Hello,

We are a field ecology group. We carry soil samples and loggers across grass plots that we don't want to rut or trample. We would like a small radio-controlled tracked carrier with an open basket, and will build two a year ourselves for our experiments.

It carries 5 kg, usually in our sample crate, which has a 300 x 200 mm base. With that load it should do at least 0.2 m/s, climb a 15 degree ramp and turn on the spot on mown grass. Stones up to 90 mm high must pass between the tracks. To fit our van rack it can be at most 850 mm long, 620 mm wide and 500 mm high, aerials included. One person lifts it empty, so please stay under 13 kg.

We have a stock of 11.1 V, 5 Ah hard-case packs, 139 x 47 x 37 mm. One pack should give an hour's running, and we change it in the field without tools. We also log how far each track has run, so we need that signal.

Anyone nearby must be able to stop it with a button of the 22 mm panel type (IEC 60947-5-1), as on our other rigs. It must also stop when the radio signal is lost, and then stay where it is, on the ramp too.

It works at 5 to 35 °C on grass that may be damp, but not in rain. A damaged track has to be repairable at the plot with hand tools.

Our university workshop has welding, lathes and mills, woodworking, sheet-metal work, laser cutting, resin and filament printers, composite lay-up and an electronics bench. Local firms cast, mould and coat for us, and we buy standard parts from the usual catalogues.

Regards,
Field Ecology Group

# The design

**Loads at the limit**

I size everything at the brief's mass limit: 13 kg empty plus 5 kg makes 18 kg, or 177 N. Three cases matter.

- Ridge: one pair of road wheels carries everything, 88 N each. I use 90 N.
- Ramp: 177 N x sin 15° = 46 N, plus about 17 N of rolling drag on grass (a tenth of the weight).
- Turning on the spot: the ends of the tracks scrub sideways.

**Tracks that can be mended at the plot**

A moulded rubber band would run quietly. But four bands a year don't justify a mould, and a torn one can't be mended on the grass. I choose printed PETG links on a 28 mm pitch, 61 a side and 66 mm wide. Each is hinged on a bought M3 x 60 screw with a lock nut, both sunk in the link, so the track opens at any link with one hex key.

The middle knuckle is a 12 mm roller. Twelve seats take it on every wheel, so the pins run at 14 / sin 15° = 54.1 mm radius. The 3.2 mm bores lie 0.1 mm inside the pitch at each end, so a pulled track has exactly 28 mm.

Three road wheels a side, 220 mm apart, give 440 mm of ground contact. Sprocket and idler sit 132 mm higher, and a return wheel holds up the top run. On the ramp, a centre of mass 250 mm up moves back 67 mm. The crate, 110 mm behind the middle, adds about 37 mm at 15 kg all-up. Both together stay well inside the 220 mm behind the middle wheel.

The idler slides 20 mm. That lengthens its two runs by 11.6 and 19.8 mm, 31 mm in all. This is more than one link, so a stretched track can lose a link and be set again.

**One truss a side**

A frame on both sides of the wheels would support them better. It would also double the trusses and hide wheels and links from hand tools. I put one truss inside the track loop and hang the wheels outside it. The ridge load then acts 22.5 mm from the middle of the bearing, 90 N x 22.5 mm = 2.0 N m. One sealed 6006, with a static rating near 8 kN, takes that.

A welded tube frame would need its bearing seats bored afterwards. A PETG truss prints with seats, mortises and sockets in place. Its bars are 20 x 18 mm. If one rail alone carried a wheel from the splice, 90 N x 120 mm over 1,100 mm³ gives 10 MPa, against some 45 MPa for PETG. I take the printers' beds as the common 250 mm, so each truss comes in three sections, joined by 10 mm square aluminium bars inside the rails.

Three cross members join the sides. Each is two printed arms with a strut down to the truss, round a 360 mm aluminium tie bar. If the 50 N payload stood on the middle of one bar with no help from the struts, the section at the first M5 hole would see 25 N x 182 mm / 83 mm³ = 55 MPa. That is low for 6061-T6. Between the tracks the struts' feet hang lowest, 111 mm above the ground; only the axle heads, almost flush with the tracks' inner edges, lie lower.

**Drives**

Turning, with a third of the weight on each axle and friction of 0.7: 177 x 0.7 x 0.147 m = 18 N m. Over the 488 mm gauge that is 37 N a track, or 2.0 N m at the sprocket. Grass drag adds 0.5 and the bearing seals up to 0.5, so 3.0 N m. The ramp needs 63 N / 2 x 0.054 m = 1.7, or 2.2 N m with the seals.

One 36 mm planetary gear motor a side gives 2.9 N m at 2.2 A and 4.3 N m at 3.1 A, where the board chops the current. Four motors would add 0.7 kg for torque that isn't needed. At rated torque it turns at 45 rpm, and 12 x 28 mm a turn makes 0.25 m/s. Its two-channel encoder gives the distance signal.

A sprocket straight on the motor's shaft would put the 80 N track pull (4.3 N m / 0.054 m), and every knock from a stone, 23 mm in front of the gearbox. Instead a turned 7075 hub runs in two 6806 bearings, and the shaft floats in its D-bore and gives it only torque. The sprocket is dished over the bearing housing, which brings the track within 5 mm of the outer bearing's middle. Housing and motor mount are turned aluminium. They clamp the truss between them, centre on each other metal to metal, and carry heat away from the PETG.

**Basket, battery and board**

The crate sits between the end wall and the battery. The clear floor there is 240 x 346 mm, between the foot flanges and the middle row of floor screws. The floor is cut from 5 mm ABS sheet, because at 636 mm it is too long for the printers. As a 255 mm span under 50 N it sags 1 to 2 mm. The walls are 4 mm PETG panels, printed flat; their 28 slots save up to 0.24 kg. The hood is printed in halves on their cheeks and glued down the middle.

The battery lies in a tray under a hook-and-loop strap. Its leads press into two open clips on the way to an XT60 plug; from there the plus lead passes a 10 A fuse and a 16 A switch. The driver board stands on 15 mm pillars at the mouth of the hood, under a closed cover. Motor leads pass through the cross arms' triangles, run in clips under the floor and rise through two 16 mm bushes into the cover.

The stop button sits in the hood's left cheek, above the track. It opens the feed of two relay coils. A relay at rest lays its motor across 3.3 ohm, so braking needs no supply. A lost signal, a blown fuse or a reset does the same.

So does a hot motor. A thermal switch in the motor's own lead would leave that track neither driving nor braking, while the other ran on. I put both switches in the coils' feed instead, in series with the button, on two cores of each encoder's lead.

**Putting it together**

1. Join the truss sections, press in the bearings, and fit axles and wheels.
2. Fit each drive: the hub unit from outside, the motor unit from inside.
3. Add cross arms and tensioners, then join both sides with the tie bars.
4. Screw down floor and end wall, then fit the board, side walls and hood.
5. Plug in, fit cover and battery, lay and tension the tracks, and fit the upper clamp screws last.

The upper clamp screw of each tensioner is reached from inside the basket, through a hole in the hood's cheek.

**Check against the brief**

- Payload 5 kg in a 300 x 200 mm crate: met, on 240 x 346 mm of clear floor.
- Speed 0.2 m/s: met by the motor's rating, 0.25 m/s at rated torque.
- 15 degree ramp: the torque is met by calculation, 2.2 of 2.9 N m. The printed treads' grip on a damp ramp is to be tested.
- Turning on the spot: met for short turns. At the mass limit it takes 3.0 N m, just over the rating but under the 4.3 peak. How long the motors stand it is to be tested.
- 90 mm stones: met, 111 mm.
- Grass neither rutted nor trampled: not shown yet. The mean pressure is 177 N / (2 x 440 x 66 mm²) = 3 kPa, or 16 kPa if only one link under each road wheel carries. Straight runs and turns on the spot are to be tried on damp turf at full load; if they mark it, the links need rounder tread edges or more width.
- Size: met, within 850 x 620 x 500 mm. Length is 752 mm with the idler fully forward, width 554 mm, height 440 mm to the aerial tips.
- Mass under 13 kg: about 10 kg as an estimate. That leaves out the holding brakes. To be weighed with them; I expect it to come out heavier rather than lighter.
- One hour a pack: met by calculation without holding brakes, 5 Ah / 4.6 A = 1.09 h with both motors at rated torque and the pack run flat; level grass takes far less. With 0.4 A for the brakes it is 5 Ah / 5.0 A = 1.0 h, which leaves nothing for a worn pack, so the hour is to be timed with them fitted.
- Pack change without tools: met. The tray is 140 x 48 mm inside for the 139 x 47 mm pack, and strap, clips and plug open by hand.
- Distance signal: met, one encoder a side; logging it needs the board's firmware.
- 22 mm stop button: met, 22.5 mm hole. Stopping on it and on a lost signal is to be tested with the tracks lifted, once the board's firmware is written.
- Staying put on the ramp: missed. There is no holding brake. I estimate that gear drag holds the loaded carrier to about 10 degrees; on 15 it creeps, so chock it. Before release, each drive needs a spring-applied brake that grips when the relays drop and holds well over the ramp's 46 N / 2 x 0.054 m = 1.2 N m at the sprocket. The brakes add mass, and their two coils together may draw 0.4 A at most if a pack is still to last an hour at rated torque. Still to be worked out are which brake to buy and where it sits, as the encoder takes the motor's rear end; the model doesn't have the brakes yet.
- Damp grass, 5 to 35 °C: to be tested. Only the bearings are sealed. A 65 °C switch on each motor guards the winding and the PETG round it. On a long climb in the heat it may open. Both tracks then stop and brake until it has cooled and the sticks are centred, and on the ramp the carrier creeps meanwhile.
- Track repair with hand tools: met, with hex keys for pins and clamp screws and an 8 mm spanner for the tensioner's jack.
- Two a year: met, no piece needs a mould.

The seals of twelve wheels cost up to 0.5 N m a side. I accept that for bearings that keep grit out.

design.py (build123d, millimetres) builds the pieces and their assembly, and ends with product, the parts list, where each made piece names the folder of its shop programs. Its other words: bodies: what moves as one, the first standing still; joins: how the copies of a body hold; joints: a tree, each at 0 in the pose drawn; loops: pins that close a linkage; followers: pushed along until they touch; rolls: how it runs on the floor; cables: drawn only; order: each copy with the way it comes from, and how far; show: about six seconds of the product at work; along: threaded on before the wire is fixed; carries: the load of its use; yearly: how many are made in a year; spec: the ratings, loads, sizes and flows of such a product; drives: what moves each axis; tools: tool points with their payload. Part 1 of 2:

FILE: design.py
"""Radio-controlled tracked carrier with a slotted basket. The hood is the front (+x); the left side is +y."""
import math
from functools import cache

from build123d import *


# Track
PITCH, LINKS, TRACK_W = 28, 61, 66
KNUCKLE_R, TONGUE_W, KNUCKLE_GAP, SWING_GAP = 6, 20, 0.3, 0.6
TREAD, TREAD_LAP, TREAD_EDGE, WEB_Z = 8, 1, 1, 0.8  # heights are above the pins
HORN_H, HORN_FOOT, HORN_TIP, HORN_T, HORN_PLAY = 10, 13, 6, 5, 0.6  # guide horns
TOOTH_ROOM, TONGUE_LEAD = 3, 0.6  # the pocket between the horns for the sprocket's teeth; the tongue's lead-in
PIN_D, PIN_L, PIN_BORE, PIN_CHAMFER = 3, 60, 3.2, 0.4  # the pin is an M3 screw, whose lock nut is run up but not tightened
PIN_SINK = 5.5  # the pocket at either end takes the head or the nut, so that both tracks have their heads outside
BORE_SHIFT = (PIN_BORE - PIN_D) / 2  # both bores lie this far inside the pitch, so that a pulled track has the sprocket's pitch
HINGE_BACK, HINGE_IN = -45, 95  # degrees that two free links bend before they meet

# Wheels
TEETH, WHEEL_D, WHEEL_T, WHEEL_GAP = 12, 104, 14, 7
SPROCKET_D = 109  # its teeth reach just past the pins
PITCH_R = PITCH / 2 / math.sin(math.pi / TEETH)
SEAT_R, SEAT_LIFT, TOOTH_R = 6.8, 0.4, 1.5
BOLT_CIRCLE, BOSS_D, LAND_H = 19, 36, 0.6
POCKETS, POCKET_R, POCKET_DEEP, POCKET_FILLET, SPOKE = 6, (23, 41), 9, 3, 6  # inner face
AXLE_HEAD_H, AXLE_PILOT, END_PLAY, NUT_DEEP, NUT_PLAY = 4, 8, 0.2, 8, 0.4

# Axes
ROAD_X, END_X, END_RISE, RETURN_RISE = 220, 304, 132, 176
TAKE_UP, TAKEN_UP = 20, 2.5  # the idler's travel, worth 31 of track (over one link), and its setting with a new track
ROAD_Z = TREAD + PITCH_R
END_Z, RETURN_Z, IDLER_X = ROAD_Z + END_RISE, ROAD_Z + RETURN_RISE, END_X + TAKEN_UP
FIRST_PIN_X = 200  # where the first link lies on the ground run

# Trusses; a depth runs inward from their outer face
TRUSS_Y, TRUSS_T, BAR, RING_D = 230, 18, 20, 70
TRACK_Y, INNER_Y = TRUSS_Y + WHEEL_GAP + WHEEL_T / 2, TRUSS_Y - TRUSS_T
SPLIT_X, POST_X, BRACE_X, STUB_RISE, GUSSET_W = 100, 53, 134, 68, 90
STOCK, STOCK_PLAY, SPLICE_L, SPLICE_HOLE = 10, 0.4, 60, 12  # square bar inside the rails
BIG_BEARING = (30, 55, 13, 38, 36)  # 6006-2RS: bore, outside, width, inner ring, the shoulder that this bears on
SLIM_BEARING = (30, 42, 7, 34, 33.5)  # 6806-2RS
KEEPER_D, KEEPER_BORE, KEEPER_T, KEEPER_CIRCLE, KEEPER_RECESS = 68, 50, 3, 62, 70.6  # the ring that shuts a wheel's bearing in
SHOULDER, BIG_THROAT, SLIM_THROAT = TRUSS_T - KEEPER_T - BIG_BEARING[2], 49, 39.4
PRESS, LEAD_IN, SLIP = 0.08, 0.5, 0.2  # fits of printed pieces
RIBS, RIB_ANGLE, RIB_H = 18, 5, 0.25  # crush ribs in the printed bearing seats
BRIDGE = 0.4  # the steps by which a printed ceiling closes in on a hole

# Cross arms
ARM_X, ARM_W, STRUT_ANGLE, STRUT_DROP = 255, 20, 24, 9
FOOT_RISE = END_RISE * (ARM_X - ROAD_X) / (END_X - ROAD_X)
TAB_T, TAB_L, TAB_HOLE, TENON_H, TENON_L, FOOT_NOTCH = 8, 18, 19, 10, 5, 8
TIE_L, TIE_HOLES = 360, (30, 150)

# Tensioner
SPIGOT_D, PRONG_L, CLAMP_Z, LEDGE_T, MOUTH = 50, 32, 30, 1.6, 1
CLAMP_X, ACCESS_D = END_X + TAKE_UP / 2, 10.5  # the upper clamp screw and its washer pass through a hole in the hood's cheek
BLOCK_T, BLOCK_H, BLOCK_TAIL, BLOCK_NOSE, JACK_DEPTH = 13, 74, 32, 24, 26

# Drive: 36 mm planetary gear motor
GEAR_D, GEAR_L, CAN_D, CAN_L, CAP_D, CAP_L = 36, 39.5, 35.8, 40, 32, 14
RATED, PEAK, RPM = 2.9, 4.3, 55  # N m at 2.2 and at 3.1 A; unloaded speed at 11.1 V (45 at rated torque)
PLUG_REACH, PLUG_DROP = 16.5, 20  # the encoder's plug points forward and down
TAG, TAG_R, TAG_NOTCH = (3.2, 0.5, 6), 12, 8  # the motor's two solder tags, each in a notch of the cap
CUT_OUT, CUT_OUT_AT = (3.5, 7, 15), 2  # the thermal switch, and how far along the can it begins
SHAFT_D, SHAFT_FLAT, SHAFT_L, FLAT_L, PILOT_D, PILOT_H, MOTOR_CIRCLE, MOTOR_DEEP = 8, 7, 20, 15, 22, 2.5, 28, 7
MOUNT_D, MOUNT_T, SLEEVE_D, SLEEVE_L, SLEEVE_SEAM = 58, 8, 42, 45, 14
SLEEVE_BORE, RELIEF_D, MOUNT_WEB, MOUNT_CIRCLE, MOTOR_DEPTH = 36.4, 38, 3, 52, 9
PILOT_PLAY, MOUNT_PLAY, MOUNT_ROOM = 0.03, 0.12, 0.8  # of the gearbox in the mount, and of the mount in the housing and in the truss
HOUSING_L, HOUSING_FLANGE, HOUSING_D, HOUSING_LIP, NOSE_D, NOSE_L = 14, 8, 48, 1.5, 45, 6
DISH_D, DISH = 61, 8  # the sprocket is dished over the housing
HUB_HEAD_H, HUB_TAPPED, HUB_DRILLED, SHAFT_PLAY, TIGHT = 2, 12, 14.5, 0.06, 0.01
EDGE = 0.4  # chamfer on turned pieces
HUB_DEPTH, RACE_DEPTH = -WHEEL_GAP - DISH, HOUSING_LIP - HOUSING_L  # where the hub and its pair of bearings begin
RACE_END = RACE_DEPTH + 2 * SLIM_BEARING[2]
HUB_JOURNAL, MOUNT_SPIGOT = RACE_END - HUB_DEPTH, MOTOR_DEPTH - RACE_END - END_PLAY

# Basket; its heights are above its underside
BASKET_Z, BASKET_Y, WALL = END_Z + BAR / 2, 193, 4
TAIL_X, CORNER_L, HOOD_X, HOOD_L = -ARM_X - ARM_W / 2, 17, 228, 152
SIDE_H, END_H, HOOD_H, SWEEP_L, RIM_Z, RIM_W = 173, 204, 194, 95, 182, 14
STEP_L, STEP_H = 32, 5  # the rim steps up before the hood
SLOT_W, SLOT_STEP, SIDE_SLOT_H, SIDE_SLOT_Z, END_SLOT_H, END_SLOT_Z = 18, 37, 110, 90, 150, 103
REAR_SLOTS, FRONT_SLOTS, END_SLOTS = (-227, 6), (82, 4), (42, 4)  # first slot, count
FLOOR_T, FLANGE_W, FLANGE_T, FLANGE_R, SPOT_FACE_D = 5, 16, 4, 6, 10.5
LUG_W, LUG_H, LUG_IN, CORNER_LAP = 14, 12, 12, 10
REAR_LUGS, FRONT_LUGS, CHEEK_LUG, SILL_HOLES = (-200, -125, -50), (45, 120, 195), 290, (30, 130)
STRIP_W, STRIP_H, STRIP_T, STRIP_Z = 30, 150, 3, 95
PLATE_R, STRAP_SLOT_R = 3, 1  # corners of the cut plates
FLOOR_TOP, LUG_Y, SILL_X = BASKET_Z + FLOOR_T, BASKET_Y - LUG_IN, HOOD_X + HOOD_L - LUG_IN

# Main switch and the board's pillars, as sold
ROCKER_L = 31  # rim length, in front of the panel
ROCKER_W = 25  # rim width
ROCKER_RIM = 2.2  # rim thickness
ROCKER_CUT_L = 28.5  # cut-out length
ROCKER_CUT_W = 22  # cut-out width
ROCKER_PANEL_MIN = 0.8  # thinnest panel
ROCKER_PANEL_MAX = 3  # thickest panel
ROCKER_DEPTH = 17  # body depth behind the panel's front, without the tabs
ROCKER_TILT = 8  # tilt of the rocker to either side
ROCKER_TAB_W = 6.3  # width of the push-on tabs
ROCKER_TAB_L = 9  # length of the tabs
ROCKER_TABS = [[0, 0], [10, 0]]  # tabs' places, x and y
PILLAR_M = 4  # thread, major diameter
PILLAR_L = 15  # length
PILLAR_AF = 7  # width across flats
PILLAR_DEPTH = 7.5  # thread depth from each end; half of L where it runs right through

# Electrics
BATTERY, BATTERY_X, TRAY_T, TRAY_H, TRAY_EAR, STRAP_W, STRAP_T, STRAP_SLOT = (47, 139, 37), 50, 3, 16, 14, 20, 1.5, (5, 24)
BOARD_AT, BOARD, BOARD_HOLES, BOARD_R = (247, 0), (126, 90, 1.6), (114, 78), 4
SOCKETS = {"supply": (0, 31), "left motor": (-27.5, 37), "right motor": (27.5, 37), "left encoder": (-31, -39),
           "right encoder": (31, -39), "receiver": (-12, -39), "telemetry": (12, -39), "stop": (-44, 37)}  # on the board
COVER, COVER_T, COVER_BOSS_D, COVER_NOTCH, COVER_NOTCH_X = (100, 174, 60), 1.6, 12, (22, 9), 6  # over the board and both bushes
VENT, VENTS, VENT_STEP, VENT_Z = (3, 22), 9, 12, 28  # in the cover's front wall, under the hood
BUSH_AT, BUSH_HOLE, BUSH_BORE, BUSH_D, BUSH_LIP, BUSH_BARB, BUSH_PLAY = (222, 70), 19, 16, 22, 2, 0.4, 0.5  # the plugs pass through it, the encoder's first and end on
CLIP_D, CLIP_W, CLIP_T, CLIP_REACH, CLIP_LUGS = 6, 10, 1.2, 11, (*REAR_LUGS[1:], *FRONT_LUGS)
HARNESS_X, HARNESS_CLIPS = 336, (20, 110)  # the battery's leads cross the floor under the hood
FEEDER_Y, FEEDER_CLIPS, CLIP_MOUTH = -110, (125, 210), 2.4  # and run there in open clips, so that they come out with the pack
STOP_AT, STOP_HOLE = (260, 145), 22.5  # in the hood's left cheek; IEC 60947-5-1 asks for a hole of 22.3 to 22.7
SWITCH_AT, SWITCH_CUT, SWITCH_PANEL, SWITCH_ROOM = (260, 95), (ROCKER_CUT_W + SLIP, ROCKER_CUT_L + SLIP), 2.6, 3  # above the track
STOP_COLLAR, STOP_NECK, STOP_NUT, STOP_STEM, STOP_HEAD = (29.5, 11), (22, 13), (29, 6), (18, 9.8), (40, 19)  # diameter, height
STOP_HEAD_Z, STOP_STROKE, STOP_CLIP_T, CONTACT_BLOCK, CONTACT_SCREWS = 20, 5, 6, (9.7, 38, 34), (10, 28)
FUSE_AT, FUSE, FUSE_EAR, FUSE_EAR_T, FUSE_BOSS = (304, 101), (28, 26, 18), 22, 2.5, (12, 10)  # its ear and boss
RECEIVER, RECEIVER_Y = (24, 45, 12), -46
RIM_STRAP, RIM_STRAP_Y, RIM_STRAP_Z = (80, 12, 1.5), -28, 185
RIM_SCREWS, RIM_SCREW_Z, RIM_PILOT = 68, 187, 2.3
AERIAL_AT, AERIAL_HOLE, AERIAL_TIPS = (258, -10), 6, ((-49, 439), (-90, 423))
XT60, XT60_KEY, XT60_PINS, XT30_PINS, PLUGS_AT = (16, 8, 30), 2.5, 7.2, 5, ((266, 135, 256), (249, FEEDER_Y, 266))
MAIN_LEAD, MOTOR_LEAD, ENCODER_LEAD, RADIO_LEAD, STOP_LEAD, AERIAL, BEND = 3, 2.2, 2.8, 2, 1.8, 2, 5  # diameters; a bend's radius in diameters
# Plugs on the board: how high the socket is, the grip that stands out of it (the XT60's with its solder cups), and its key's bevel
PLUGS = {"Supply plug": (16.1, (15.5, 8, 12.5), XT60_KEY), "Motor plug": (10.1, (10.2, 5.2, 6), 1.5), "Encoder plug": (7.1, (17.3, 5.7, 3), 0.8),
         "Radio plug": (7.1, (9.8, 5.7, 3), 0.8), "Stop plug": (7.1, (7.3, 5.7, 3), 0.8)}
PLUGGED = {"supply": "Supply plug", "left motor": "Motor plug", "right motor": "Motor plug", "left encoder": "Encoder plug",
           "right encoder": "Encoder plug", "receiver": "Radio plug", "telemetry": "Radio plug", "stop": "Stop plug"}

# Fasteners: clearance holes, coarse pitches, heat-set inserts' lengths
CLEAR, THREAD, INSERT_L = {3: 3.4, 4: 4.5, 5: 5.5}, {3: 0.5, 4: 0.7, 5: 0.8}, {4: 8, 5: 10}
NUT_AF, WASHER_T = {3: 5.5, 4: 7, 5: 8}, 0.8

UP, DOWN = (Align.CENTER, Align.CENTER, Align.MIN), (Align.CENTER, Align.CENTER, Align.MAX)
CORNER = (Align.MIN, Align.MIN, Align.MIN)
LEFT, RIGHT = 1, -1


# ---------------------------------------------------------------- shared features

def bar(a, b):
    """A truss bar from node a to node b, in the open sketch."""
    with Locations(((a[0] + b[0]) / 2, (a[1] + b[1]) / 2)):
        Rectangle(math.dist(a, b), BAR, rotation=math.degrees(math.atan2(b[1] - a[1], b[0] - a[0])))


def block(low, high, mode=Mode.ADD):
    """A box between two corners, in the open part."""
    with Locations(tuple(map(min, low, high))):
        Box(*(abs(b - a) for a, b in zip(low, high)), align=CORNER, mode=mode)


def seat(d, deep):
    """A bore with a lead-in, down from the open locations."""
    Cylinder(d / 2, deep, align=DOWN, mode=Mode.SUBTRACT)
    Cone(d / 2 - LEAD_IN, d / 2 + LEAD_IN, 2 * LEAD_IN, align=DOWN, mode=Mode.SUBTRACT)


def ribbed_seat(d, deep):
    """A bearing's seat as printed, down from the open locations: only ribs grip the ring, and they give by what the bore comes out small."""
    seat(d - PRESS, deep)
    with PolarLocations(0, RIBS):
        Cylinder((d - PRESS) / 2 + RIB_H, deep, 360 / RIBS - RIB_ANGLE, align=(Align.NONE, Align.NONE, Align.MAX), mode=Mode.SUBTRACT)


def insert_hole(m, deep):
    """The hole of a heat-set insert, with room for the screw's tip, down from the open locations."""
    Cylinder((m + 1) / 2, INSERT_L[m], align=DOWN, mode=Mode.SUBTRACT)
    Cylinder((m + 0.4) / 2, deep, align=DOWN, mode=Mode.SUBTRACT)


def bridge_steps(d, span, align):
    """A slot along y and a square beyond it, at the open locations: straight bridges then carry a hole in a ceiling."""
    Box(d, span, BRIDGE, align=align, mode=Mode.SUBTRACT)
    Box(d, d, 2 * BRIDGE, align=align, mode=Mode.SUBTRACT)


def rims(part, d):
    return part.edges().filter_by(GeomType.CIRCLE).filter_by(lambda e: abs(e.radius - d / 2) < 1e-3)


def handed(side):
    """Mirrors the open part for the right side."""
    if side == RIGHT:
        mirror(about=Plane.YZ, mode=Mode.REPLACE)


# ---------------------------------------------------------------- track

def make_track_link():
    """The pins lie along y, at x = 0 and x = PITCH; the tread faces +z."""
    short = KNUCKLE_R + SWING_GAP
    lean = math.atan2(TREAD, -TREAD_LAP) + math.acos(KNUCKLE_R / math.hypot(TREAD, TREAD_LAP))
    with BuildSketch(Plane.XZ) as leaf:
        Circle(KNUCKLE_R)
        Polygon((0, WEB_Z), (PITCH - short, WEB_Z), (PITCH - short, TREAD - TREAD_EDGE), (PITCH - short - TREAD_EDGE, TREAD),
                (-TREAD_LAP, TREAD), (KNUCKLE_R * math.cos(lean), KNUCKLE_R * math.sin(lean)), align=None)
    fork = TONGUE_W / 2 + KNUCKLE_GAP
    with BuildPart() as tongue:
        extrude(mirror(leaf.sketch, Plane.YZ.offset(PITCH / 2), mode=Mode.PRIVATE), TONGUE_W / 2, both=True)
        chamfer(tongue.edges().filter_by(Plane.XZ).filter_by(lambda e: e.center().X > PITCH - KNUCKLE_R), TONGUE_LEAD)
    with BuildPart() as link:
        extrude(leaf.sketch, TRACK_W / 2, both=True)
        block((-PITCH, -fork, -PITCH), (short, fork, PITCH), Mode.SUBTRACT)
        add(tongue.part)
        with BuildSketch(Plane.XZ.offset(WHEEL_T / 2 + HORN_PLAY + HORN_T / 2), Plane.XZ.offset(-WHEEL_T / 2 - HORN_PLAY - HORN_T / 2)):
            with Locations((PITCH / 2, 0)):
                Polygon((-HORN_TIP / 2, -HORN_H), (HORN_TIP / 2, -HORN_H), (HORN_FOOT / 2, WEB_Z), (-HORN_FOOT / 2, WEB_Z), align=None)
        extrude(amount=HORN_T / 2, both=True)
        chamfer(link.edges().filter_by(Axis.X).group_by(Axis.Z)[0], TREAD_EDGE)
        with BuildSketch(Plane.XZ):
            with Locations((short, 0)):
                Rectangle(PITCH - short, TOOTH_ROOM, align=(Align.MIN, Align.MIN))
            with Locations((PITCH, 0)):
                Circle(KNUCKLE_R, mode=Mode.SUBTRACT)
        extrude(amount=WHEEL_T / 2 + HORN_PLAY, both=True, mode=Mode.SUBTRACT)
        with Locations((BORE_SHIFT, 0, 0), (PITCH - BORE_SHIFT, 0, 0)):
            Cylinder(PIN_BORE / 2, TRACK_W, rotation=(90, 0, 0), mode=Mode.SUBTRACT)
        chamfer(rims(link, PIN_BORE), PIN_CHAMFER)
        with BuildSketch(Plane.XZ.offset(TRACK_W / 2), Plane.XZ.offset(-TRACK_W / 2)):
            RegularPolygon((NUT_AF[PIN_D] + NUT_PLAY) / 2, 6, major_radius=False)
        extrude(amount=PIN_SINK, both=True, mode=Mode.SUBTRACT)
    return link.part


# ---------------------------------------------------------------- wheels; z runs inward from the outer face

def wheel_disc(d):
    with BuildPart() as disc:
        with BuildSketch():
            Circle(d / 2)
            with PolarLocations(PITCH_R + SEAT_LIFT, TEETH):
                Circle(SEAT_R, mode=Mode.SUBTRACT)
            fillet(vertices(), TOOTH_R)
            with PolarLocations(BOLT_CIRCLE / 2, 4, 45):
                Circle(CLEAR[4] / 2, mode=Mode.SUBTRACT)
        extrude(amount=WHEEL_T)
    return disc.part


def make_wheel(size=BIG_BEARING):
    """Road wheel, return wheel and idler. The screws draw it onto the whole end of the axle; the boss only shuts the inner ring in."""
    reach, disc = WHEEL_T + WHEEL_GAP + SHOULDER - END_PLAY, wheel_disc(WHEEL_D)
    with BuildPart() as wheel:
        add(disc)
        with BuildSketch(Plane.XY.offset(WHEEL_T)):
            Circle(POCKET_R[1])
            Circle(POCKET_R[0], mode=Mode.SUBTRACT)
            with PolarLocations(WHEEL_D / 4, POCKETS):
                Rectangle(WHEEL_D / 2, SPOKE, mode=Mode.SUBTRACT)
            fillet(vertices(), POCKET_FILLET)
        extrude(amount=-POCKET_DEEP, mode=Mode.SUBTRACT)
        Cylinder(BOSS_D / 2, reach - LAND_H, align=UP)
        Cylinder(size[4] / 2, reach, align=UP)
        with Locations((0, 0, reach)):
            seat(size[0] + SLIP, AXLE_PILOT - END_PLAY)
        with PolarLocations(BOLT_CIRCLE / 2, 4, 45):
            Cylinder(CLEAR[4] / 2, reach, align=UP, mode=Mode.SUBTRACT)
    return wheel.part


def make_idler():
    return make_wheel(SLIM_BEARING)


def make_sprocket():
    """Dished, so that the track runs over the hub's outer bearing; a collar centres it on the hub and shuts the inner rings in."""
    disc, collar = wheel_disc(SPROCKET_D), RACE_DEPTH - HUB_DEPTH - END_PLAY
    with BuildPart() as sprocket:
        add(disc)
        with Locations((0, 0, WHEEL_T)):
            seat(DISH_D, DISH)
        with Locations((0, 0, WHEEL_T - DISH + collar)):
            Cylinder(SLIM_BEARING[4] / 2, collar, align=DOWN)
            seat(SLIM_BEARING[0] + SLIP, collar)
    return sprocket.part


def make_stub_axle(size=BIG_BEARING, count=1):
    """Its land bears on the inner ring at z = 0."""
    length = count * size[2] + AXLE_PILOT
    with BuildPart() as axle:
        Cylinder((size[0] + PRESS / 2) / 2, length, align=DOWN)
        chamfer(axle.edges().group_by(Axis.Z)[0], LEAD_IN)
        Cylinder(size[4] / 2, LAND_H, align=UP)
        with Locations((0, 0, LAND_H)):
            Cylinder(BOSS_D / 2, AXLE_HEAD_H, align=UP)
        chamfer(axle.edges().group_by(Axis.Z)[-1], LEAD_IN)
        with BuildSketch(Plane.XY.offset(LAND_H + AXLE_HEAD_H)):
            with PolarLocations(BOLT_CIRCLE / 2, 4, 45):
                RegularPolygon((NUT_AF[4] + NUT_PLAY) / 2, 6, major_radius=False, rotation=30)
        extrude(amount=-NUT_DEEP, mode=Mode.SUBTRACT)
        with Locations((0, 0, LAND_H + AXLE_HEAD_H - NUT_DEEP)):
            with PolarLocations(BOLT_CIRCLE / 2, 4, 45):
                Cylinder(CLEAR[4] / 2, length, align=DOWN, mode=Mode.SUBTRACT)
                with Locations(Rot(0, 0, 90)):
                    bridge_steps(CLEAR[4] + SLIP, NUT_AF[4], DOWN)
    return axle.part


def make_idler_axle():
    return make_stub_axle(SLIM_BEARING, 2)


# ---------------------------------------------------------------- trusses; y is up from the road wheels, z is depth

def keeper_screws():
    return PolarLocations(KEEPER_CIRCLE / 2, 3, 90)


def make_bearing_keeper():
    """Lies flush in the truss, on the bearing's outer ring."""
    with BuildPart() as keeper:
        Cylinder(KEEPER_D / 2, KEEPER_T, align=UP)
        Hole(KEEPER_BORE / 2)
        with keeper_screws():
            Hole(1.5)  # M3
    return keeper.part


def bearing_seats(*centres):
    """Each bearing lies between a shoulder and its keeper."""
    with Locations(*[(x, y, TRUSS_T - KEEPER_T) for x, y in centres]):
        Cylinder(KEEPER_RECESS / 2, KEEPER_T, align=UP, mode=Mode.SUBTRACT)
        ribbed_seat(*BIG_BEARING[1:3])
        Cylinder(BIG_THROAT / 2, TRUSS_T, align=DOWN, mode=Mode.SUBTRACT)
        with keeper_screws():
            Cylinder(CLEAR[3] / 2, TRUSS_T, align=DOWN, mode=Mode.SUBTRACT)


def splice_sockets(x, way):
    """Sockets in both rail ends at x, running that way, each with its screw hole."""
    mouth = STOCK + STOCK_PLAY
    for y in (0, END_RISE):
        with Locations(Plane((x, y, TRUSS_T / 2), x_dir=(0, 1, 0), z_dir=(-way, 0, 0))):
            Box(mouth, mouth, SPLICE_L / 2 + LEAD_IN, align=DOWN, mode=Mode.SUBTRACT)
        with BuildSketch(Plane((x, y, TRUSS_T / 2), x_dir=(0, 1, 0), z_dir=(way, 0, 0))) as lead:
            Rectangle(mouth + 2 * LEAD_IN, mouth + 2 * LEAD_IN)
        extrude(lead.sketch, LEAD_IN, taper=45, mode=Mode.SUBTRACT)
        with Locations((x + way * SPLICE_HOLE, y, 0)):
            Cylinder(CLEAR[4] / 2, TRUSS_T, align=UP, mode=Mode.SUBTRACT)
        with Locations((x + way * SPLICE_HOLE, y, (TRUSS_T + mouth) / 2)):
            bridge_steps(CLEAR[4] + SLIP, mouth, UP)


def arm_seat(x, *ways):
    """Mortise and inserts for the cross arm at x, whose tab points one of those ways."""
    with Locations((x, END_RISE, TRUSS_T)):
        Box(ARM_W + 2 * SLIP, TENON_H + 2 * SLIP, TENON_L + SLIP, align=DOWN, mode=Mode.SUBTRACT)
    with Locations(*[(x + way * TAB_HOLE, END_RISE, TRUSS_T) for way in ways], (x, FOOT_RISE, TRUSS_T)):
        insert_hole(4, 12)


def end_truss(way):
    """What the rear (-1) and the front (1) section have in common."""
    road, end = (way * ROAD_X, 0), (way * END_X, END_RISE)
    with BuildPart() as truss:
        with BuildSketch():
            bar((way * SPLIT_X, 0), road)
            bar((way * SPLIT_X, END_RISE), end)
            bar(road, end)
            bar(road, (way * BRACE_X, END_RISE))
            with Locations(road, end):
                Circle(RING_D / 2)
        extrude(amount=TRUSS_T)
        bearing_seats(road)
        splice_sockets(way * SPLIT_X, way)
        arm_seat(way * ARM_X, -way)
    return truss.part


def make_rear_truss(side=LEFT):
    section = end_truss(-1)
    with BuildPart() as truss:
        add(section)
        with Locations((-END_X, END_RISE, TRUSS_T)):
            seat(MOUNT_D + MOUNT_ROOM, TRUSS_T - MOTOR_DEPTH)
        with Locations(Location((-END_X, END_RISE, 0), (180, 0, 0))):
            seat(NOSE_D + SLIP, MOTOR_DEPTH)
            with PolarLocations(MOUNT_CIRCLE / 2, 4):
                Cylinder(CLEAR[3] / 2, MOTOR_DEPTH, align=DOWN, mode=Mode.SUBTRACT)
        handed(side)
    return truss.part


def make_front_truss(side=LEFT):
    """Its upper ring is a fork, in which the tension block slides; a ledge on the outer face shuts the idler's bearings in."""
    section = end_truss(1)
    with BuildPart() as truss:
        add(section)
        with BuildSketch():
            with Locations((END_X + PRONG_L / 2, END_RISE)):
                RectangleRounded(PRONG_L, RING_D, 3)
                Rectangle(PRONG_L / 2, RING_D, align=(Align.MAX, Align.CENTER))
        extrude(amount=TRUSS_T)
        for depth, wide in ((0, SLIM_THROAT), (LEDGE_T, SPIGOT_D + 2 * SLIP)):
            with BuildSketch(Plane.XY.offset(depth)):
                with Locations((END_X + RING_D / 2, END_RISE)):
                    SlotCenterToCenter(RING_D, wide)
                with Locations((END_X + PRONG_L, END_RISE)):
                    Trapezoid(wide + 4 * MOUTH, 2 * MOUTH, 45, rotation=90)
            extrude(amount=TRUSS_T, mode=Mode.SUBTRACT)
        with Locations(*[(CLAMP_X, END_RISE + s * CLAMP_Z, TRUSS_T) for s in (1, -1)]):
            insert_hole(4, 13)
        handed(side)
    return truss.part


def make_middle_truss():
    with BuildPart() as truss:
        with BuildSketch():
            for y in (0, END_RISE):
                bar((-SPLIT_X, y), (SPLIT_X, y))
            for x in (-POST_X, POST_X):
                bar((x, 0), (x, END_RISE))
            bar((0, 0), (0, STUB_RISE))
            Polygon((-GUSSET_W / 2, END_RISE), (GUSSET_W / 2, END_RISE), (RING_D / 2 - 1, RETURN_RISE), (1 - RING_D / 2, RETURN_RISE), align=None)
            with Locations((0, 0), (0, RETURN_RISE)):
                Circle(RING_D / 2)
        extrude(amount=TRUSS_T)
        block((-GUSSET_W / 2, END_RISE + BAR / 2, TRUSS_T - KEEPER_T), (GUSSET_W / 2, RETURN_RISE + RING_D, TRUSS_T), Mode.SUBTRACT)
        bearing_seats((0, 0), (0, RETURN_RISE))
        for way in (1, -1):
            splice_sockets(way * SPLIT_X, -way)
        arm_seat(0, LEFT, RIGHT)
    with BuildPart() as laid:
        add(truss.part, rotation=(0, 0, -90))  # its height lies along the printer's bed
    return laid.part


def make_cross_arm(side=LEFT):
    """Half of a cross member. x runs out from the middle of the vehicle, y up from the top rail, z through it. The tie bar goes sideways into its open channel."""
    foot, half = FOOT_RISE - END_RISE, (STOCK + STOCK_PLAY) / 2
    slope, depth = math.tan(math.radians(STRUT_ANGLE)), BAR / math.cos(math.radians(STRUT_ANGLE))
    low, run = foot - STRUT_DROP, (-BAR / 2 - foot + STRUT_DROP) / slope
    with BuildPart() as arm:
        with BuildSketch():
            bar((0, 0), (INNER_Y, 0))
            Polygon((INNER_Y - TAB_T, low + TAB_T * slope), (INNER_Y, low + TAB_T * slope), (INNER_Y, low + depth),
                    (INNER_Y - run + depth / slope, -BAR / 2), (INNER_Y - run, -BAR / 2), align=None)
            with Locations((INNER_Y, 0)):
                Rectangle(2 * TENON_L, TENON_H)
            chamfer(vertices().group_by(Axis.X)[-1], LEAD_IN)
        extrude(amount=ARM_W)
        block((INNER_Y - TAB_T, -BAR / 2, ARM_W), (INNER_Y, BAR / 2, ARM_W + TAB_L))
        with Locations(Plane((INNER_Y - TAB_T, 0, ARM_W / 2 + TAB_HOLE), z_dir=(1, 0, 0)), Plane((INNER_Y - TAB_T, foot, ARM_W / 2), z_dir=(1, 0, 0))):
            Cylinder(CLEAR[4] / 2, TAB_T, align=UP, mode=Mode.SUBTRACT)
        block((INNER_Y - TAB_T - 2 * BAR, low, (ARM_W - FOOT_NOTCH) / 2), (INNER_Y - TAB_T, foot + FOOT_NOTCH / 2, ARM_W), Mode.SUBTRACT)  # room for the screw's head
        with BuildSketch(Plane((0, 0, ARM_W / 2), x_dir=(0, 1, 0), z_dir=(1, 0, 0))):
            Polygon((-half, -half), (half, -half), (half, ARM_W / 2 - MOUTH), (half + MOUTH, ARM_W / 2),
                    (-half - MOUTH, ARM_W / 2), (-half, ARM_W / 2 - MOUTH), align=None)
        extrude(amount=TIE_L / 2 + LEAD_IN, mode=Mode.SUBTRACT)
        with Locations(*[(x, 0, ARM_W / 2) for x in TIE_HOLES]):
            Cylinder(CLEAR[5] / 2, BAR, rotation=(90, 0, 0), mode=Mode.SUBTRACT)
        handed(side)
    return arm.part


def tapped_bar(length, m, holes):
    with BuildPart() as rod:
        Box(length, STOCK, STOCK)
        with Locations(*[(s * x, 0, 0) for x in holes for s in (1, -1)]):
            Hole(m / 2)
    return rod.part


def make_splice_bar():
    return tapped_bar(SPLICE_L, 4, (SPLICE_HOLE,))


def make_tie_bar():
    return tapped_bar(TIE_L, 5, TIE_HOLES)


def make_tension_block():
    """Carries the idler's two bearings; +x is forward, z is depth."""
    with BuildPart() as slider:
        with Locations((0, 0, SHOULDER)):
            Cylinder(SPIGOT_D / 2, TRUSS_T - SHOULDER, align=UP)
        chamfer(slider.edges().group_by(Axis.Z)[0], LEAD_IN)
        with BuildSketch(Plane.XY.offset(TRUSS_T)):
            with Locations(((BLOCK_NOSE - BLOCK_TAIL) / 2, 0)):
                RectangleRounded(BLOCK_NOSE + BLOCK_TAIL, BLOCK_H, 12)
            Circle(SPIGOT_D / 2 + 1)
            with Locations((0, CLAMP_Z), (0, -CLAMP_Z)):
                SlotCenterToCenter(TAKE_UP, CLEAR[4], mode=Mode.SUBTRACT)
        extrude(amount=BLOCK_T)
        with Locations(Location((0, 0, SHOULDER), (180, 0, 0))):
            ribbed_seat(SLIM_BEARING[1], 2 * SLIM_BEARING[2])
        Hole(SLIM_THROAT / 2)
        with Locations(Plane((-BLOCK_TAIL, 0, JACK_DEPTH), z_dir=(-1, 0, 0))):
            insert_hole(5, BLOCK_TAIL)
    return slider.part


# ---------------------------------------------------------------- drive

def make_drive_hub():
    """The sprocket seats on z = 0. The journal runs in two 6806 bearings; the motor's shaft floats in the D-bore, and gives it only torque."""
    length = HUB_JOURNAL + HUB_HEAD_H
    with BuildPart() as hub:
        Cylinder((SLIM_BEARING[0] + TIGHT) / 2, HUB_JOURNAL, align=UP)
        with Locations((0, 0, HUB_JOURNAL)):
            Cylinder(SLIM_BEARING[4] / 2, HUB_HEAD_H, align=UP)
        chamfer(hub.edges().group_by(Axis.Z)[0] + hub.edges().group_by(Axis.Z)[-1], EDGE)
        with BuildSketch():
            Circle((SHAFT_D + SHAFT_PLAY) / 2)
            with Locations((SHAFT_FLAT + SHAFT_PLAY / 2, 0)):
                Rectangle(SHAFT_D, SHAFT_D, mode=Mode.SUBTRACT)
        extrude(amount=length, mode=Mode.SUBTRACT)
        with Locations((0, 0, length)):
            Cone(EDGE, SHAFT_D / 2 + EDGE, SHAFT_D / 2, align=DOWN, mode=Mode.SUBTRACT)
        with PolarLocations(BOLT_CIRCLE / 2, 4, 45):
            Cylinder(2, HUB_TAPPED, align=UP, mode=Mode.SUBTRACT)  # M4
            Cylinder((4 - THREAD[4]) / 2, HUB_DRILLED, align=UP, mode=Mode.SUBTRACT)
    return hub.part


def make_hub_housing():
    """Its flange lies on the truss's outer face at z = 0. One bore takes both bearings and the motor mount's spigot."""
    with BuildPart() as housing:
        Cylinder(HOUSING_D / 2, HOUSING_L, align=DOWN)
        Cylinder(MOUNT_D / 2, HOUSING_FLANGE, align=DOWN)
        Cylinder(NOSE_D / 2, NOSE_L, align=UP)
        with Locations((0, 0, NOSE_L)):
            Hole((SLIM_BEARING[1] - TIGHT) / 2, NOSE_L - RACE_DEPTH)
        Hole(SLIM_THROAT / 2)
        chamfer(housing.edges().group_by(Axis.Z)[-1], EDGE)
        with PolarLocations(MOUNT_CIRCLE / 2, 4):
            Cylinder(1.5, HOUSING_FLANGE, align=DOWN, mode=Mode.SUBTRACT)  # M3
    return housing.part


def make_motor_mount():
    """Its flange lies on the truss at z = 0 and the gearbox seats in the cup; the spigot enters the hub housing and shuts the outer rings in."""
    with BuildPart() as mount:
        Cylinder(MOUNT_D / 2, MOUNT_T, align=UP)
        Cylinder((SLIM_BEARING[1] - MOUNT_PLAY) / 2, MOUNT_SPIGOT, align=DOWN)
        Cylinder((GEAR_D + SLIP) / 2, MOUNT_T, align=UP, mode=Mode.SUBTRACT)
        chamfer(mount.edges().group_by(Axis.Z)[0] + mount.edges().group_by(Axis.Z)[-1], EDGE)
        with Locations((0, 0, -MOUNT_WEB)):
            Cylinder(RELIEF_D / 2, MOUNT_SPIGOT, align=DOWN, mode=Mode.SUBTRACT)
        Hole((PILOT_D + PILOT_PLAY) / 2)
        with PolarLocations(MOTOR_CIRCLE / 2, 4, 45):
            Hole(CLEAR[3] / 2)
        with PolarLocations(MOUNT_CIRCLE / 2, 4):
            Hole(CLEAR[3] / 2)
    return mount.part


def make_motor_sleeve():
    with BuildPart() as sleeve:
        with BuildSketch(Plane.XZ):
            with Locations((SLEEVE_BORE / 2, 0)):
                Rectangle((SLEEVE_D - SLEEVE_BORE) / 2, SLEEVE_L, align=(Align.MIN, Align.MIN))
            chamfer(vertices(), LEAD_IN)
            with Locations((SLEEVE_D / 2, SLEEVE_SEAM)):
                RegularPolygon(0.7, 4, mode=Mode.SUBTRACT)
        revolve(axis=Axis.Z)
        half = CUT_OUT[1] / 2 + SLIP
        block((0, -half, GEAR_L + CUT_OUT_AT - MOUNT_T - LEAD_IN), (SLEEVE_D, half, SLEEVE_L), Mode.SUBTRACT)  # locates the thermal switch
    return sleeve.part


# ---------------------------------------------------------------- basket; y is up from its underside, z inward from the outer face

def side_outline(x0, x1):
    """The side wall between x0 and x1, whose rim sweeps up to the end wall."""
    with BuildSketch() as outline:
        with BuildLine():
            Polyline((TAIL_X, END_H), (TAIL_X, 0), (HOOD_X, 0), (HOOD_X, SIDE_H + STEP_H), (HOOD_X - STEP_L, SIDE_H + STEP_H),
                     (HOOD_X - STEP_L, SIDE_H), (TAIL_X + SWEEP_L, SIDE_H))
            TangentArc((TAIL_X + SWEEP_L, SIDE_H), (TAIL_X, END_H), tangent=(-1, 0))
        make_face()
        with Locations((x0, 0)):
            Rectangle(x1 - x0, END_H, align=(Align.MIN, Align.MIN), mode=Mode.INTERSECT)
    return outline.sketch


def slots(first, count, y, high):
    with BuildSketch() as lenses:
        with Locations(*[(first + k * SLOT_STEP, y) for k in range(count)]):
            Ellipse(SLOT_W / 2, high / 2)
    extrude(lenses.sketch, WALL, mode=Mode.SUBTRACT)


def foot_flange(x0, x1, lugs=()):
    """The flange that stands on the floor, filleted to the wall, with a lug and an insert at each screw."""
    with BuildSketch(Plane.YZ.offset(x0)) as section:
        with Locations((FLOOR_T, WALL)):
            Rectangle(FLANGE_T, FLANGE_W, align=(Align.MIN, Align.MIN))
            Rectangle(FLANGE_T + FLANGE_R, FLANGE_R, align=(Align.MIN, Align.MIN))
        with Locations((FLOOR_T + FLANGE_T + FLANGE_R, WALL + FLANGE_R)):
            Circle(FLANGE_R, mode=Mode.SUBTRACT)
    extrude(section.sketch, x1 - x0, dir=(1, 0, 0))
    for x in lugs:
        block((x - LUG_W / 2, FLOOR_T, WALL), (x + LUG_W / 2, FLOOR_T + LUG_H, WALL + FLANGE_W))
        with Locations(Plane((x, FLOOR_T, LUG_IN), z_dir=(0, -1, 0))):
            insert_hole(4, LUG_H)


def make_rear_panel(side=LEFT):
    outline = side_outline(TAIL_X + CORNER_L, 0)
    with BuildPart() as panel:
        extrude(outline, WALL, dir=(0, 0, 1))
        fillet(panel.edges().filter_by(Axis.Z).group_by(Axis.Y)[-1], LEAD_IN)
        slots(*REAR_SLOTS, SIDE_SLOT_Z, SIDE_SLOT_H)
        foot_flange(TAIL_X + CORNER_L + CORNER_LAP + 1, 0, REAR_LUGS)
        handed(side)
    return panel.part


def make_front_panel(side=LEFT):
    outline = side_outline(0, HOOD_X)
    with BuildPart() as panel:
        extrude(outline, WALL, dir=(0, 0, 1))
        slots(*FRONT_SLOTS, SIDE_SLOT_Z, SIDE_SLOT_H)
        foot_flange(0, HOOD_X, FRONT_LUGS)
        handed(side)
    return panel.part


def make_end_panel(side=LEFT):
    """x runs out from the middle. It turns the corner, and a lip lies behind the rear panel."""
    corner = Plane((BASKET_Y, 0, -TAIL_X), x_dir=(0, 0, 1), z_dir=(-1, 0, 0)) * side_outline(TAIL_X, TAIL_X + CORNER_L)
    with BuildPart() as panel:
        block((0, 0, 0), (BASKET_Y - WALL, END_H, WALL))
        extrude(corner, WALL, dir=(-1, 0, 0))
        block((BASKET_Y - 2 * WALL, FLOOR_T, WALL), (BASKET_Y - WALL, SIDE_H, CORNER_L + CORNER_LAP))
        slots(*END_SLOTS, END_SLOT_Z, END_SLOT_H)
        foot_flange(0, BASKET_Y - WALL)
        with Locations(*[Plane((x, FLOOR_T + FLANGE_T, ARM_W / 2), z_dir=(0, 1, 0)) for x in TIE_HOLES]):
            Cylinder(CLEAR[5] / 2, FLANGE_T, align=DOWN, mode=Mode.SUBTRACT)
            Cylinder(SPOT_FACE_D / 2, FLANGE_R, align=UP, mode=Mode.SUBTRACT)
        handed(side)
    return panel.part


def hood_outline(inset):
    with BuildSketch() as outline:
        with Locations((HOOD_X, 0)):
            Ellipse(HOOD_L - inset, HOOD_H - inset)
            Rectangle(HOOD_L, HOOD_H, align=(Align.MIN, Align.MIN), mode=Mode.INTERSECT)
    return outline.sketch


def make_hood(side=LEFT):
    """Half of the rounded front: cheek, shell, rim and sill. The left cheek carries the switches and the fuse."""
    # The hood is wider than the printer is high, so it has a glued seam down the middle
    outer, inner = hood_outline(0), hood_outline(WALL)
    with BuildPart() as hood:
        with BuildSketch():
            add(outer)
            add(inner, mode=Mode.SUBTRACT)
            with Locations((HOOD_X, RIM_Z)):
                Rectangle(RIM_W, HOOD_H - RIM_Z - WALL + 1, align=(Align.MIN, Align.MIN))
            with Locations((SILL_X - LUG_W / 2, FLOOR_T)):
                Rectangle(LUG_W / 2 + LUG_IN - WALL + 1, LUG_H, align=(Align.MIN, Align.MIN))
        extrude(amount=BASKET_Y)
        extrude(outer, WALL, dir=(0, 0, 1))
        foot_flange(HOOD_X, SILL_X, (CHEEK_LUG,))
        with Locations((CLAMP_X, END_Z + CLAMP_Z - BASKET_Z)):
            Cylinder(ACCESS_D / 2, WALL + FLANGE_R, align=UP, mode=Mode.SUBTRACT)
        with Locations(*[Plane((SILL_X, FLOOR_T, BASKET_Y - y), z_dir=(0, -1, 0)) for y in SILL_HOLES]):
            insert_hole(4, LUG_H)
        with Locations(Plane((HOOD_X, RIM_SCREW_Z, BASKET_Y - abs(RIM_STRAP_Y + side * RIM_SCREWS / 2)), z_dir=(1, 0, 0))):
            Cylinder(RIM_PILOT / 2, 10, align=UP, mode=Mode.SUBTRACT)
        if side == LEFT:
            with Locations(STOP_AT):
                Cylinder(STOP_HOLE / 2, WALL, align=UP, mode=Mode.SUBTRACT)
            with Locations(SWITCH_AT):
                Box(*SWITCH_CUT, WALL, align=UP, mode=Mode.SUBTRACT)
            with Locations((*SWITCH_AT, SWITCH_PANEL)):
                Box(*(size + 2 * SWITCH_ROOM for size in SWITCH_CUT), WALL, align=UP, mode=Mode.SUBTRACT)
            with Locations((FUSE_AT[0] - FUSE_EAR, FUSE_AT[1], WALL + FUSE_BOSS[1])):
                Cylinder(FUSE_BOSS[0] / 2, FUSE_BOSS[1], align=DOWN)
                insert_hole(4, FUSE_BOSS[1])
        else:
            with Locations((AERIAL_AT[0], HOOD_H, BASKET_Y + AERIAL_AT[1])):
                Cylinder(AERIAL_HOLE / 2, 2 * RIM_W, rotation=(90, 0, 0), mode=Mode.SUBTRACT)
        handed(side)
    return hood.part


def make_seam_strip():
    with BuildPart() as strip:
        with BuildSketch():
            RectangleRounded(STRIP_W, STRIP_H, PLATE_R)
        extrude(amount=STRIP_T)
    return strip.part


def both_sides(points):
    return [(x, s * y) for x, y in points for s in (LEFT, RIGHT)]


def board_corners():
    return [(BOARD_AT[0] + a * BOARD_HOLES[1] / 2, BOARD_AT[1] + b * BOARD_HOLES[0] / 2) for a in (1, -1) for b in (1, -1)]


FLOOR_BOX = (TAIL_X + WALL + SLIP, HOOD_X + HOOD_L - WALL - 2 * SLIP, BASKET_Y - WALL - SLIP)  # rear, front, half width
TIE_SCREWS = both_sides([(x, y) for x in (-ARM_X, 0, ARM_X) for y in TIE_HOLES])
WALL_SCREWS = both_sides([(x, LUG_Y) for x in (*REAR_LUGS, *FRONT_LUGS, CHEEK_LUG)] + [(SILL_X, y) for y in SILL_HOLES])
TRAY_SCREW_Y = BATTERY[1] / 2 + TRAY_T + TRAY_EAR / 2
TRAY_SCREWS = both_sides([(BATTERY_X, TRAY_SCREW_Y)])
FLOOR_CLIPS = {**{(HARNESS_X + CLIP_REACH, y): 0 for y in HARNESS_CLIPS}, **{(x, FEEDER_Y - CLIP_REACH): -90 for x in FEEDER_CLIPS}}  # screw: turn
COVER_BOSSES = both_sides([(s * (COVER[0] - COVER_BOSS_D) / 2, (COVER[1] - COVER_BOSS_D) / 2) for s in (1, -1)])
COVER_SCREWS = [(BOARD_AT[0] + x, BOARD_AT[1] + y) for x, y in COVER_BOSSES]
STRAP_SLOTS = [(BATTERY_X + s * (BATTERY[0] + STRAP_SLOT[0]) / 2, 0) for s in (1, -1)]
FLOOR_HOLES = {CLEAR[5]: TIE_SCREWS, CLEAR[4]: WALL_SCREWS + TRAY_SCREWS + COVER_SCREWS + list(FLOOR_CLIPS) + board_corners(), BUSH_HOLE: both_sides([BUSH_AT])}


def make_floor():
    rear, front, half = FLOOR_BOX
    with BuildPart() as floor:
        with BuildSketch():
            with Locations(((rear + front) / 2, 0)):
                RectangleRounded(front - rear, 2 * half, PLATE_R)
            for d, points in FLOOR_HOLES.items():
                with Locations(*points):
                    Circle(d / 2, mode=Mode.SUBTRACT)
            with Locations(*STRAP_SLOTS):
                RectangleRounded(*STRAP_SLOT, STRAP_SLOT_R, mode=Mode.SUBTRACT)
        extrude(amount=FLOOR_T)
    return floor.part


# ---------------------------------------------------------------- what carries the electrics

def make_battery_tray():
    wide, long = BATTERY[0] + 1, BATTERY[1] + 1
    with BuildPart() as tray:
        with BuildSketch():
            RectangleRounded(wide + 2 * TRAY_T, long + 2 * TRAY_T, TRAY_T)
        extrude(amount=TRAY_H)
        with BuildSketch():
            SlotCenterToCenter(2 * TRAY_SCREW_Y, TRAY_EAR, rotation=90)
        extrude(amount=TRAY_T)
        with Locations((0, 0, TRAY_T)):
            Box(wide, long, TRAY_H, align=UP, mode=Mode.SUBTRACT)
        with GridLocations(BATTERY[0] + 2 * STRAP_SLOT[0], 0, 2, 1):
            Box(2 * STRAP_SLOT[0] + 1, STRAP_SLOT[1], TRAY_H, align=UP, mode=Mode.SUBTRACT)
        with GridLocations(0, 2 * TRAY_SCREW_Y, 1, 2):
            Hole(CLEAR[4] / 2)
    return tray.part


def make_driver_board():
    with BuildPart() as board:
        with BuildSketch():
            RectangleRounded(*BOARD[:2], BOARD_R)
            with GridLocations(*BOARD_HOLES, 2, 2):
                Circle(4.3 / 2, mode=Mode.SUBTRACT)
        extrude(amount=BOARD[2])
    return board.part


def make_board_guard():
    """A closed cover, screwed on from under the floor. The leads enter by notches in its rim, so it lifts off them."""
    with BuildPart() as cover:
        with BuildSketch():
            RectangleRounded(*COVER[:2], PLATE_R)
        extrude(amount=COVER[2])
        chamfer(cover.edges().group_by(Axis.Z)[-1], LEAD_IN)
        with BuildSketch():
            Rectangle(COVER[0] - 2 * COVER_T, COVER[1] - 2 * COVER_T)
            with Locations(*COVER_BOSSES):
                RectangleRounded(COVER_BOSS_D, COVER_BOSS_D, PLATE_R, mode=Mode.SUBTRACT)
        extrude(amount=COVER[2] - COVER_T, mode=Mode.SUBTRACT)
        with Locations(*[Plane((x, y, 0), z_dir=(0, 0, -1)) for x, y in COVER_BOSSES]):
            insert_hole(4, LUG_H)
        with Locations((COVER_NOTCH_X, 0)):
            Box(COVER_NOTCH[0], COVER[1], COVER_NOTCH[1], align=UP, mode=Mode.SUBTRACT)
        with Locations((COVER[0] / 2, 0, VENT_Z)):
            with GridLocations(0, VENT_STEP, 1, VENTS):
                Box(4 * COVER_T, *VENT, mode=Mode.SUBTRACT)
    return cover.part


def make_receiver_strap():
    """Ties the hood's halves together at the rim, and backs the receiver."""
    with BuildPart() as strap:
        with BuildSketch():
            RectangleRounded(*RIM_STRAP[:2], PLATE_R)
            with Locations(*[(s * RIM_SCREWS / 2, RIM_SCREW_Z - RIM_STRAP_Z) for s in (1, -1)]):
                Circle(CLEAR[3] / 2, mode=Mode.SUBTRACT)
        extrude(amount=RIM_STRAP[2])
    return strap.part


# ---------------------------------------------------------------- bought parts

HEADS = {("ISO4762", 3): (5.5, 3), ("ISO4762", 4): (7, 4), ("ISO7380", 3): (5.7, 1.65), ("ISO7380", 4): (7.6, 2.2),
         ("ISO7380", 5): (9.5, 2.75), ("ISO7045", 4): (8, 3.1), ("TAPPING", 2.9): (5.6, 2.4), ("ISO4017", 5): (8, 3.5)}


def make_screw(kind, m, length):
    across, high = HEADS[kind, m]
    with BuildPart() as screw:
        if kind == "ISO4017":
            with BuildSketch():
                RegularPolygon(across / 2, 6, major_radius=False)
            extrude(amount=high)
        else:
            Cylinder(across / 2, high, align=UP)
            fillet(screw.edges().group_by(Axis.Z)[-1], high * (0.1 if kind == "ISO4762" else 0.7))
            with BuildSketch(Plane.XY.offset(high)):
                RegularPolygon(0.32 * m, 6, major_radius=False)
            extrude(amount=-0.6 * high, mode=Mode.SUBTRACT)
        Cylinder(m / 2, length, align=DOWN)
    return screw.part


def make_nut(m, high):
    with BuildPart() as nut:
        with BuildSketch():
            RegularPolygon(NUT_AF[m] / 2, 6, major_radius=False)
            Circle(m / 2, mode=Mode.SUBTRACT)
        extrude(amount=high)
    return nut.part


def make_ring(bore, outside, high, align=UP):
    with BuildPart() as ring:
        Cylinder(outside / 2, high, align=align)
        Hole(bore / 2)
    return ring.part


def make_insert(m):
    return make_ring(m, m + 1, INSERT_L[m], DOWN)


def make_inner_ring(size):
    return make_ring(size[0], size[3], size[2])


def make_outer_ring(size):
    """With its two seals, which lie a little under the faces."""
    bore, outside, wide, inner, _ = size
    with BuildPart() as ring:
        Cylinder(outside / 2, wide, align=UP)
        chamfer(ring.edges().filter_by(GeomType.CIRCLE), 0.3)
        with Locations((0, 0, 0), (0, 0, wide)):
            Cylinder((outside + bore - inner) / 2, 0.6, mode=Mode.SUBTRACT)
        Hole(inner / 2 + 0.05)
    return ring.part

def make_gearbox():
    """The gear motor's front face lies on z = 0, and its shaft points to +z."""
    with BuildPart() as box:
        Cylinder(GEAR_D / 2, GEAR_L, align=DOWN)
        chamfer(box.edges().filter_by(GeomType.CIRCLE), EDGE)
        Cylinder(PILOT_D / 2, PILOT_H, align=UP)
        with PolarLocations(MOTOR_CIRCLE / 2, 4, 45):
            Cylinder(1.5, MOTOR_DEEP, align=DOWN, mode=Mode.SUBTRACT)  # M3
        Cylinder(SHAFT_D / 2 + 0.1, 2 * MOTOR_DEEP, mode=Mode.SUBTRACT)
    return box.part


def make_motor_can():
    with BuildPart() as can:
        with Locations((0, 0, -GEAR_L)):
            Cylinder(CAN_D / 2, CAN_L, align=DOWN)
        fillet(can.edges().group_by(Axis.Z)[0], 1)
        with Locations(*[(0, s * TAG_R, -GEAR_L - CAN_L) for s in (1, -1)]):
            Box(*TAG, align=DOWN)
    return can.part


def make_encoder():
    with BuildPart() as cap:
        with Locations((0, 0, -GEAR_L - CAN_L)):
            Cylinder(CAP_D / 2, CAP_L, align=DOWN)
        fillet(cap.edges().group_by(Axis.Z)[0], 1.5)
        with Locations((PLUG_REACH - 3, 0, -GEAR_L - CAN_L - CAP_L / 2)):
            Box(6, 9.9, 6)  # JST PH, four ways: the encoder's 5 V and its two signals only
        with Locations(*[(0, s * (TAG_R + TAG_NOTCH / 4), -GEAR_L - CAN_L) for s in (1, -1)]):
            Box(TAG_NOTCH, TAG_NOTCH, TAG_NOTCH, align=DOWN, mode=Mode.SUBTRACT)
    return cap.part


def make_motor_shaft():
    with BuildPart() as shaft:
        with Locations((0, 0, -MOTOR_DEEP)):
            Cylinder(SHAFT_D / 2, SHAFT_L + MOTOR_DEEP, align=UP)
        chamfer(shaft.edges().group_by(Axis.Z)[-1], EDGE)
        with Locations((SHAFT_FLAT, 0, SHAFT_L)):
            Box(SHAFT_D, SHAFT_D, FLAT_L, align=DOWN, mode=Mode.SUBTRACT)
    return shaft.part


def make_case(size, radius):
    with BuildPart() as case:
        Box(*size, align=UP)
        fillet(case.edges(), radius)
    return case.part


def make_battery_strap():
    """Round the battery, its tray and the floor; z = 0 is the floor's underside."""
    high = FLOOR_T + TRAY_T + BATTERY[2]
    with BuildPart() as strap:
        with BuildSketch(Plane.XZ):
            with Locations((0, high / 2)):
                RectangleRounded(BATTERY[0] + 2 * STRAP_T, high + 2 * STRAP_T, STRAP_T)
                Rectangle(BATTERY[0], high, mode=Mode.SUBTRACT)
        extrude(amount=STRAP_W / 2, both=True)
    return strap.part


def make_snap_bush():
    """Its four fingers catch under the floor, whose underside is z = 0."""
    hole, bore = BUSH_HOLE / 2, BUSH_BORE / 2
    with BuildPart() as bush:
        with BuildSketch(Plane.XZ):
            Polygon((bore, -3.5), (hole - 0.6, -3.5), (hole + BUSH_BARB, -BUSH_PLAY), (hole - 0.1, -BUSH_PLAY), (hole - 0.1, FLOOR_T), (BUSH_D / 2, FLOOR_T),
                    (BUSH_D / 2, FLOOR_T + BUSH_LIP), (bore, FLOOR_T + BUSH_LIP), align=None)
            fillet(vertices().group_by(Axis.Y)[-1], 0.8)
        revolve(axis=Axis.Z)
        with Locations((0, 0, FLOOR_T - 1)):
            with PolarLocations(hole, 4):
                Box(hole, 3, 2 * FLOOR_T, align=DOWN, mode=Mode.SUBTRACT)
    return bush.part


def make_cable_clip():
    """A P-clip, closed; its screw is on the z axis and the cable runs along y."""
    with BuildPart() as clip:
        with BuildSketch(Plane.XZ):
            with Locations((-CLIP_REACH, 0)):
                Rectangle(CLIP_REACH + CLIP_W / 2, 2 * CLIP_T, align=(Align.MIN, Align.MIN))
            with Locations((-CLIP_REACH, CLIP_D / 2 + CLIP_T)):
                Circle(CLIP_D / 2 + CLIP_T)
                Circle(CLIP_D / 2, mode=Mode.SUBTRACT)
        extrude(amount=CLIP_W / 2, both=True)
        Hole(2.2)
    return clip.part


def make_open_clip():
    """A push-in clip with the P-clip's foot; the leads snap through its mouth one at a time."""
    closed = make_cable_clip()
    with BuildPart() as clip:
        add(closed)
        with BuildSketch(Plane.XZ):
            with Locations((-CLIP_REACH, CLIP_D + 2 * CLIP_T)):
                Rectangle(CLIP_MOUTH, CLIP_D)
                RegularPolygon(CLIP_MOUTH / 2 + 2 * LEAD_IN, 4)
        extrude(amount=CLIP_W / 2, both=True, mode=Mode.SUBTRACT)
    return clip.part


def make_fuse_holder():
    with BuildPart() as holder:
        Box(*FUSE, align=UP)
        fillet(holder.edges(), 2)
        with BuildSketch(Plane.XY.offset(FUSE_BOSS[1])):
            with Locations((-FUSE_EAR / 2, 0)):
                SlotCenterToCenter(FUSE_EAR, FUSE_BOSS[0])
            with Locations((-FUSE_EAR, 0)):
                Circle(CLEAR[4] / 2, mode=Mode.SUBTRACT)
        extrude(amount=FUSE_EAR_T)
    return holder.part


def make_plug(size, key, align=UP):
    """Keyed by two bevelled edges."""
    with BuildPart() as plug:
        Box(*size, align=align)
        chamfer(plug.edges().filter_by(Axis.Z).group_by(Axis.X)[-1], key)
    return plug.part


def make_stop_body():
    """A 22 mm stop button; its collar seats on the panel at z = 0."""
    with BuildPart() as body:
        Cylinder(STOP_COLLAR[0] / 2, STOP_COLLAR[1], align=UP)
        fillet(body.edges().group_by(Axis.Z)[-1], 1.2)
        Cylinder(STOP_NECK[0] / 2, STOP_NECK[1], align=DOWN)
        with Locations((0, 0, STOP_COLLAR[1])):
            Cylinder(STOP_STEM[0] / 2 + 0.15, STOP_STROKE + 1, align=DOWN, mode=Mode.SUBTRACT)
    return body.part


def make_stop_head():
    with BuildPart() as head:
        with Locations((0, 0, STOP_HEAD_Z)):
            Cylinder(STOP_HEAD[0] / 2, STOP_HEAD[1], align=UP)
            fillet(head.edges().group_by(Axis.Z)[-1], STOP_HEAD[1] / 2)
            Cylinder(STOP_STEM[0] / 2, STOP_STEM[1], align=DOWN)
    return head.part


def make_stop_nut():
    with BuildPart() as nut:
        Cylinder(STOP_NUT[0] / 2, STOP_NUT[1], align=DOWN)
        with PolarLocations(STOP_NUT[0] / 2, 12):
            Hole(STOP_NUT[0] / 20)
        Hole(STOP_NECK[0] / 2)
    return nut.part


def make_stop_contacts():
    with BuildPart() as contacts:
        with Locations((0, 0, -STOP_NECK[1])):
            Box(STOP_COLLAR[0], STOP_COLLAR[0], STOP_CLIP_T, align=DOWN)
            fillet(contacts.edges().filter_by(Axis.Z), 2)
            with GridLocations(CONTACT_SCREWS[0], 0, 2, 1):
                Box(*CONTACT_BLOCK, align=DOWN)
        with Locations((0, 0, -STOP_NECK[1] - CONTACT_BLOCK[2])):
            with GridLocations(*CONTACT_SCREWS, 2, 2):
                Cylinder(3.25, 2, align=UP, mode=Mode.SUBTRACT)  # terminal screws
    return contacts.part


def make_rocker_housing():
    with BuildPart() as housing:
        with Locations((0, 0, ROCKER_RIM / 2)):
            Box(ROCKER_L, ROCKER_W, ROCKER_RIM)
        fillet(housing.edges().filter_by(Axis.Z), 1)
        chamfer(housing.faces().sort_by(Axis.Z)[-1].edges(), 0.5)
        with Locations((0, 0, -ROCKER_DEPTH / 2)):
            Box(ROCKER_CUT_L - 0.3, ROCKER_CUT_W - 0.3, ROCKER_DEPTH)
        with BuildSketch(Plane.XZ):  # snap wedges at both ends; their slopes take every panel thickness
            end = ROCKER_CUT_L / 2 - 0.2
            Polygon((end, -ROCKER_PANEL_MIN), (end + 0.75, -ROCKER_PANEL_MAX - 0.4), (end, -ROCKER_DEPTH * 0.65), align=None)
            mirror(about=Plane.YZ)
        extrude(amount=ROCKER_CUT_W * 0.22, both=True)
        with Locations((0, 0, -2.5 - ROCKER_L / 10)):  # well for the rocker
            Box(ROCKER_CUT_L - 2.3, ROCKER_CUT_W - 1.7, ROCKER_L, align=(Align.CENTER, Align.CENTER, Align.MIN), mode=Mode.SUBTRACT)
        with Locations(Location((0, 0, ROCKER_RIM / 2), (90, 0, 0))):
            Cylinder(0.65, ROCKER_CUT_W - 0.8, mode=Mode.SUBTRACT)  # the rocker's pivots snap in here
        with Locations(*[(x, y, -ROCKER_DEPTH - ROCKER_TAB_L / 2) for x, y in ROCKER_TABS]):
            Box(0.8, ROCKER_TAB_W, ROCKER_TAB_L)
        with Locations(*[Location((x, y, -ROCKER_DEPTH - ROCKER_TAB_L * 0.6), (0, 90, 0)) for x, y in ROCKER_TABS]):
            Cylinder(ROCKER_TAB_W / 7, 2, mode=Mode.SUBTRACT)
    return housing.part
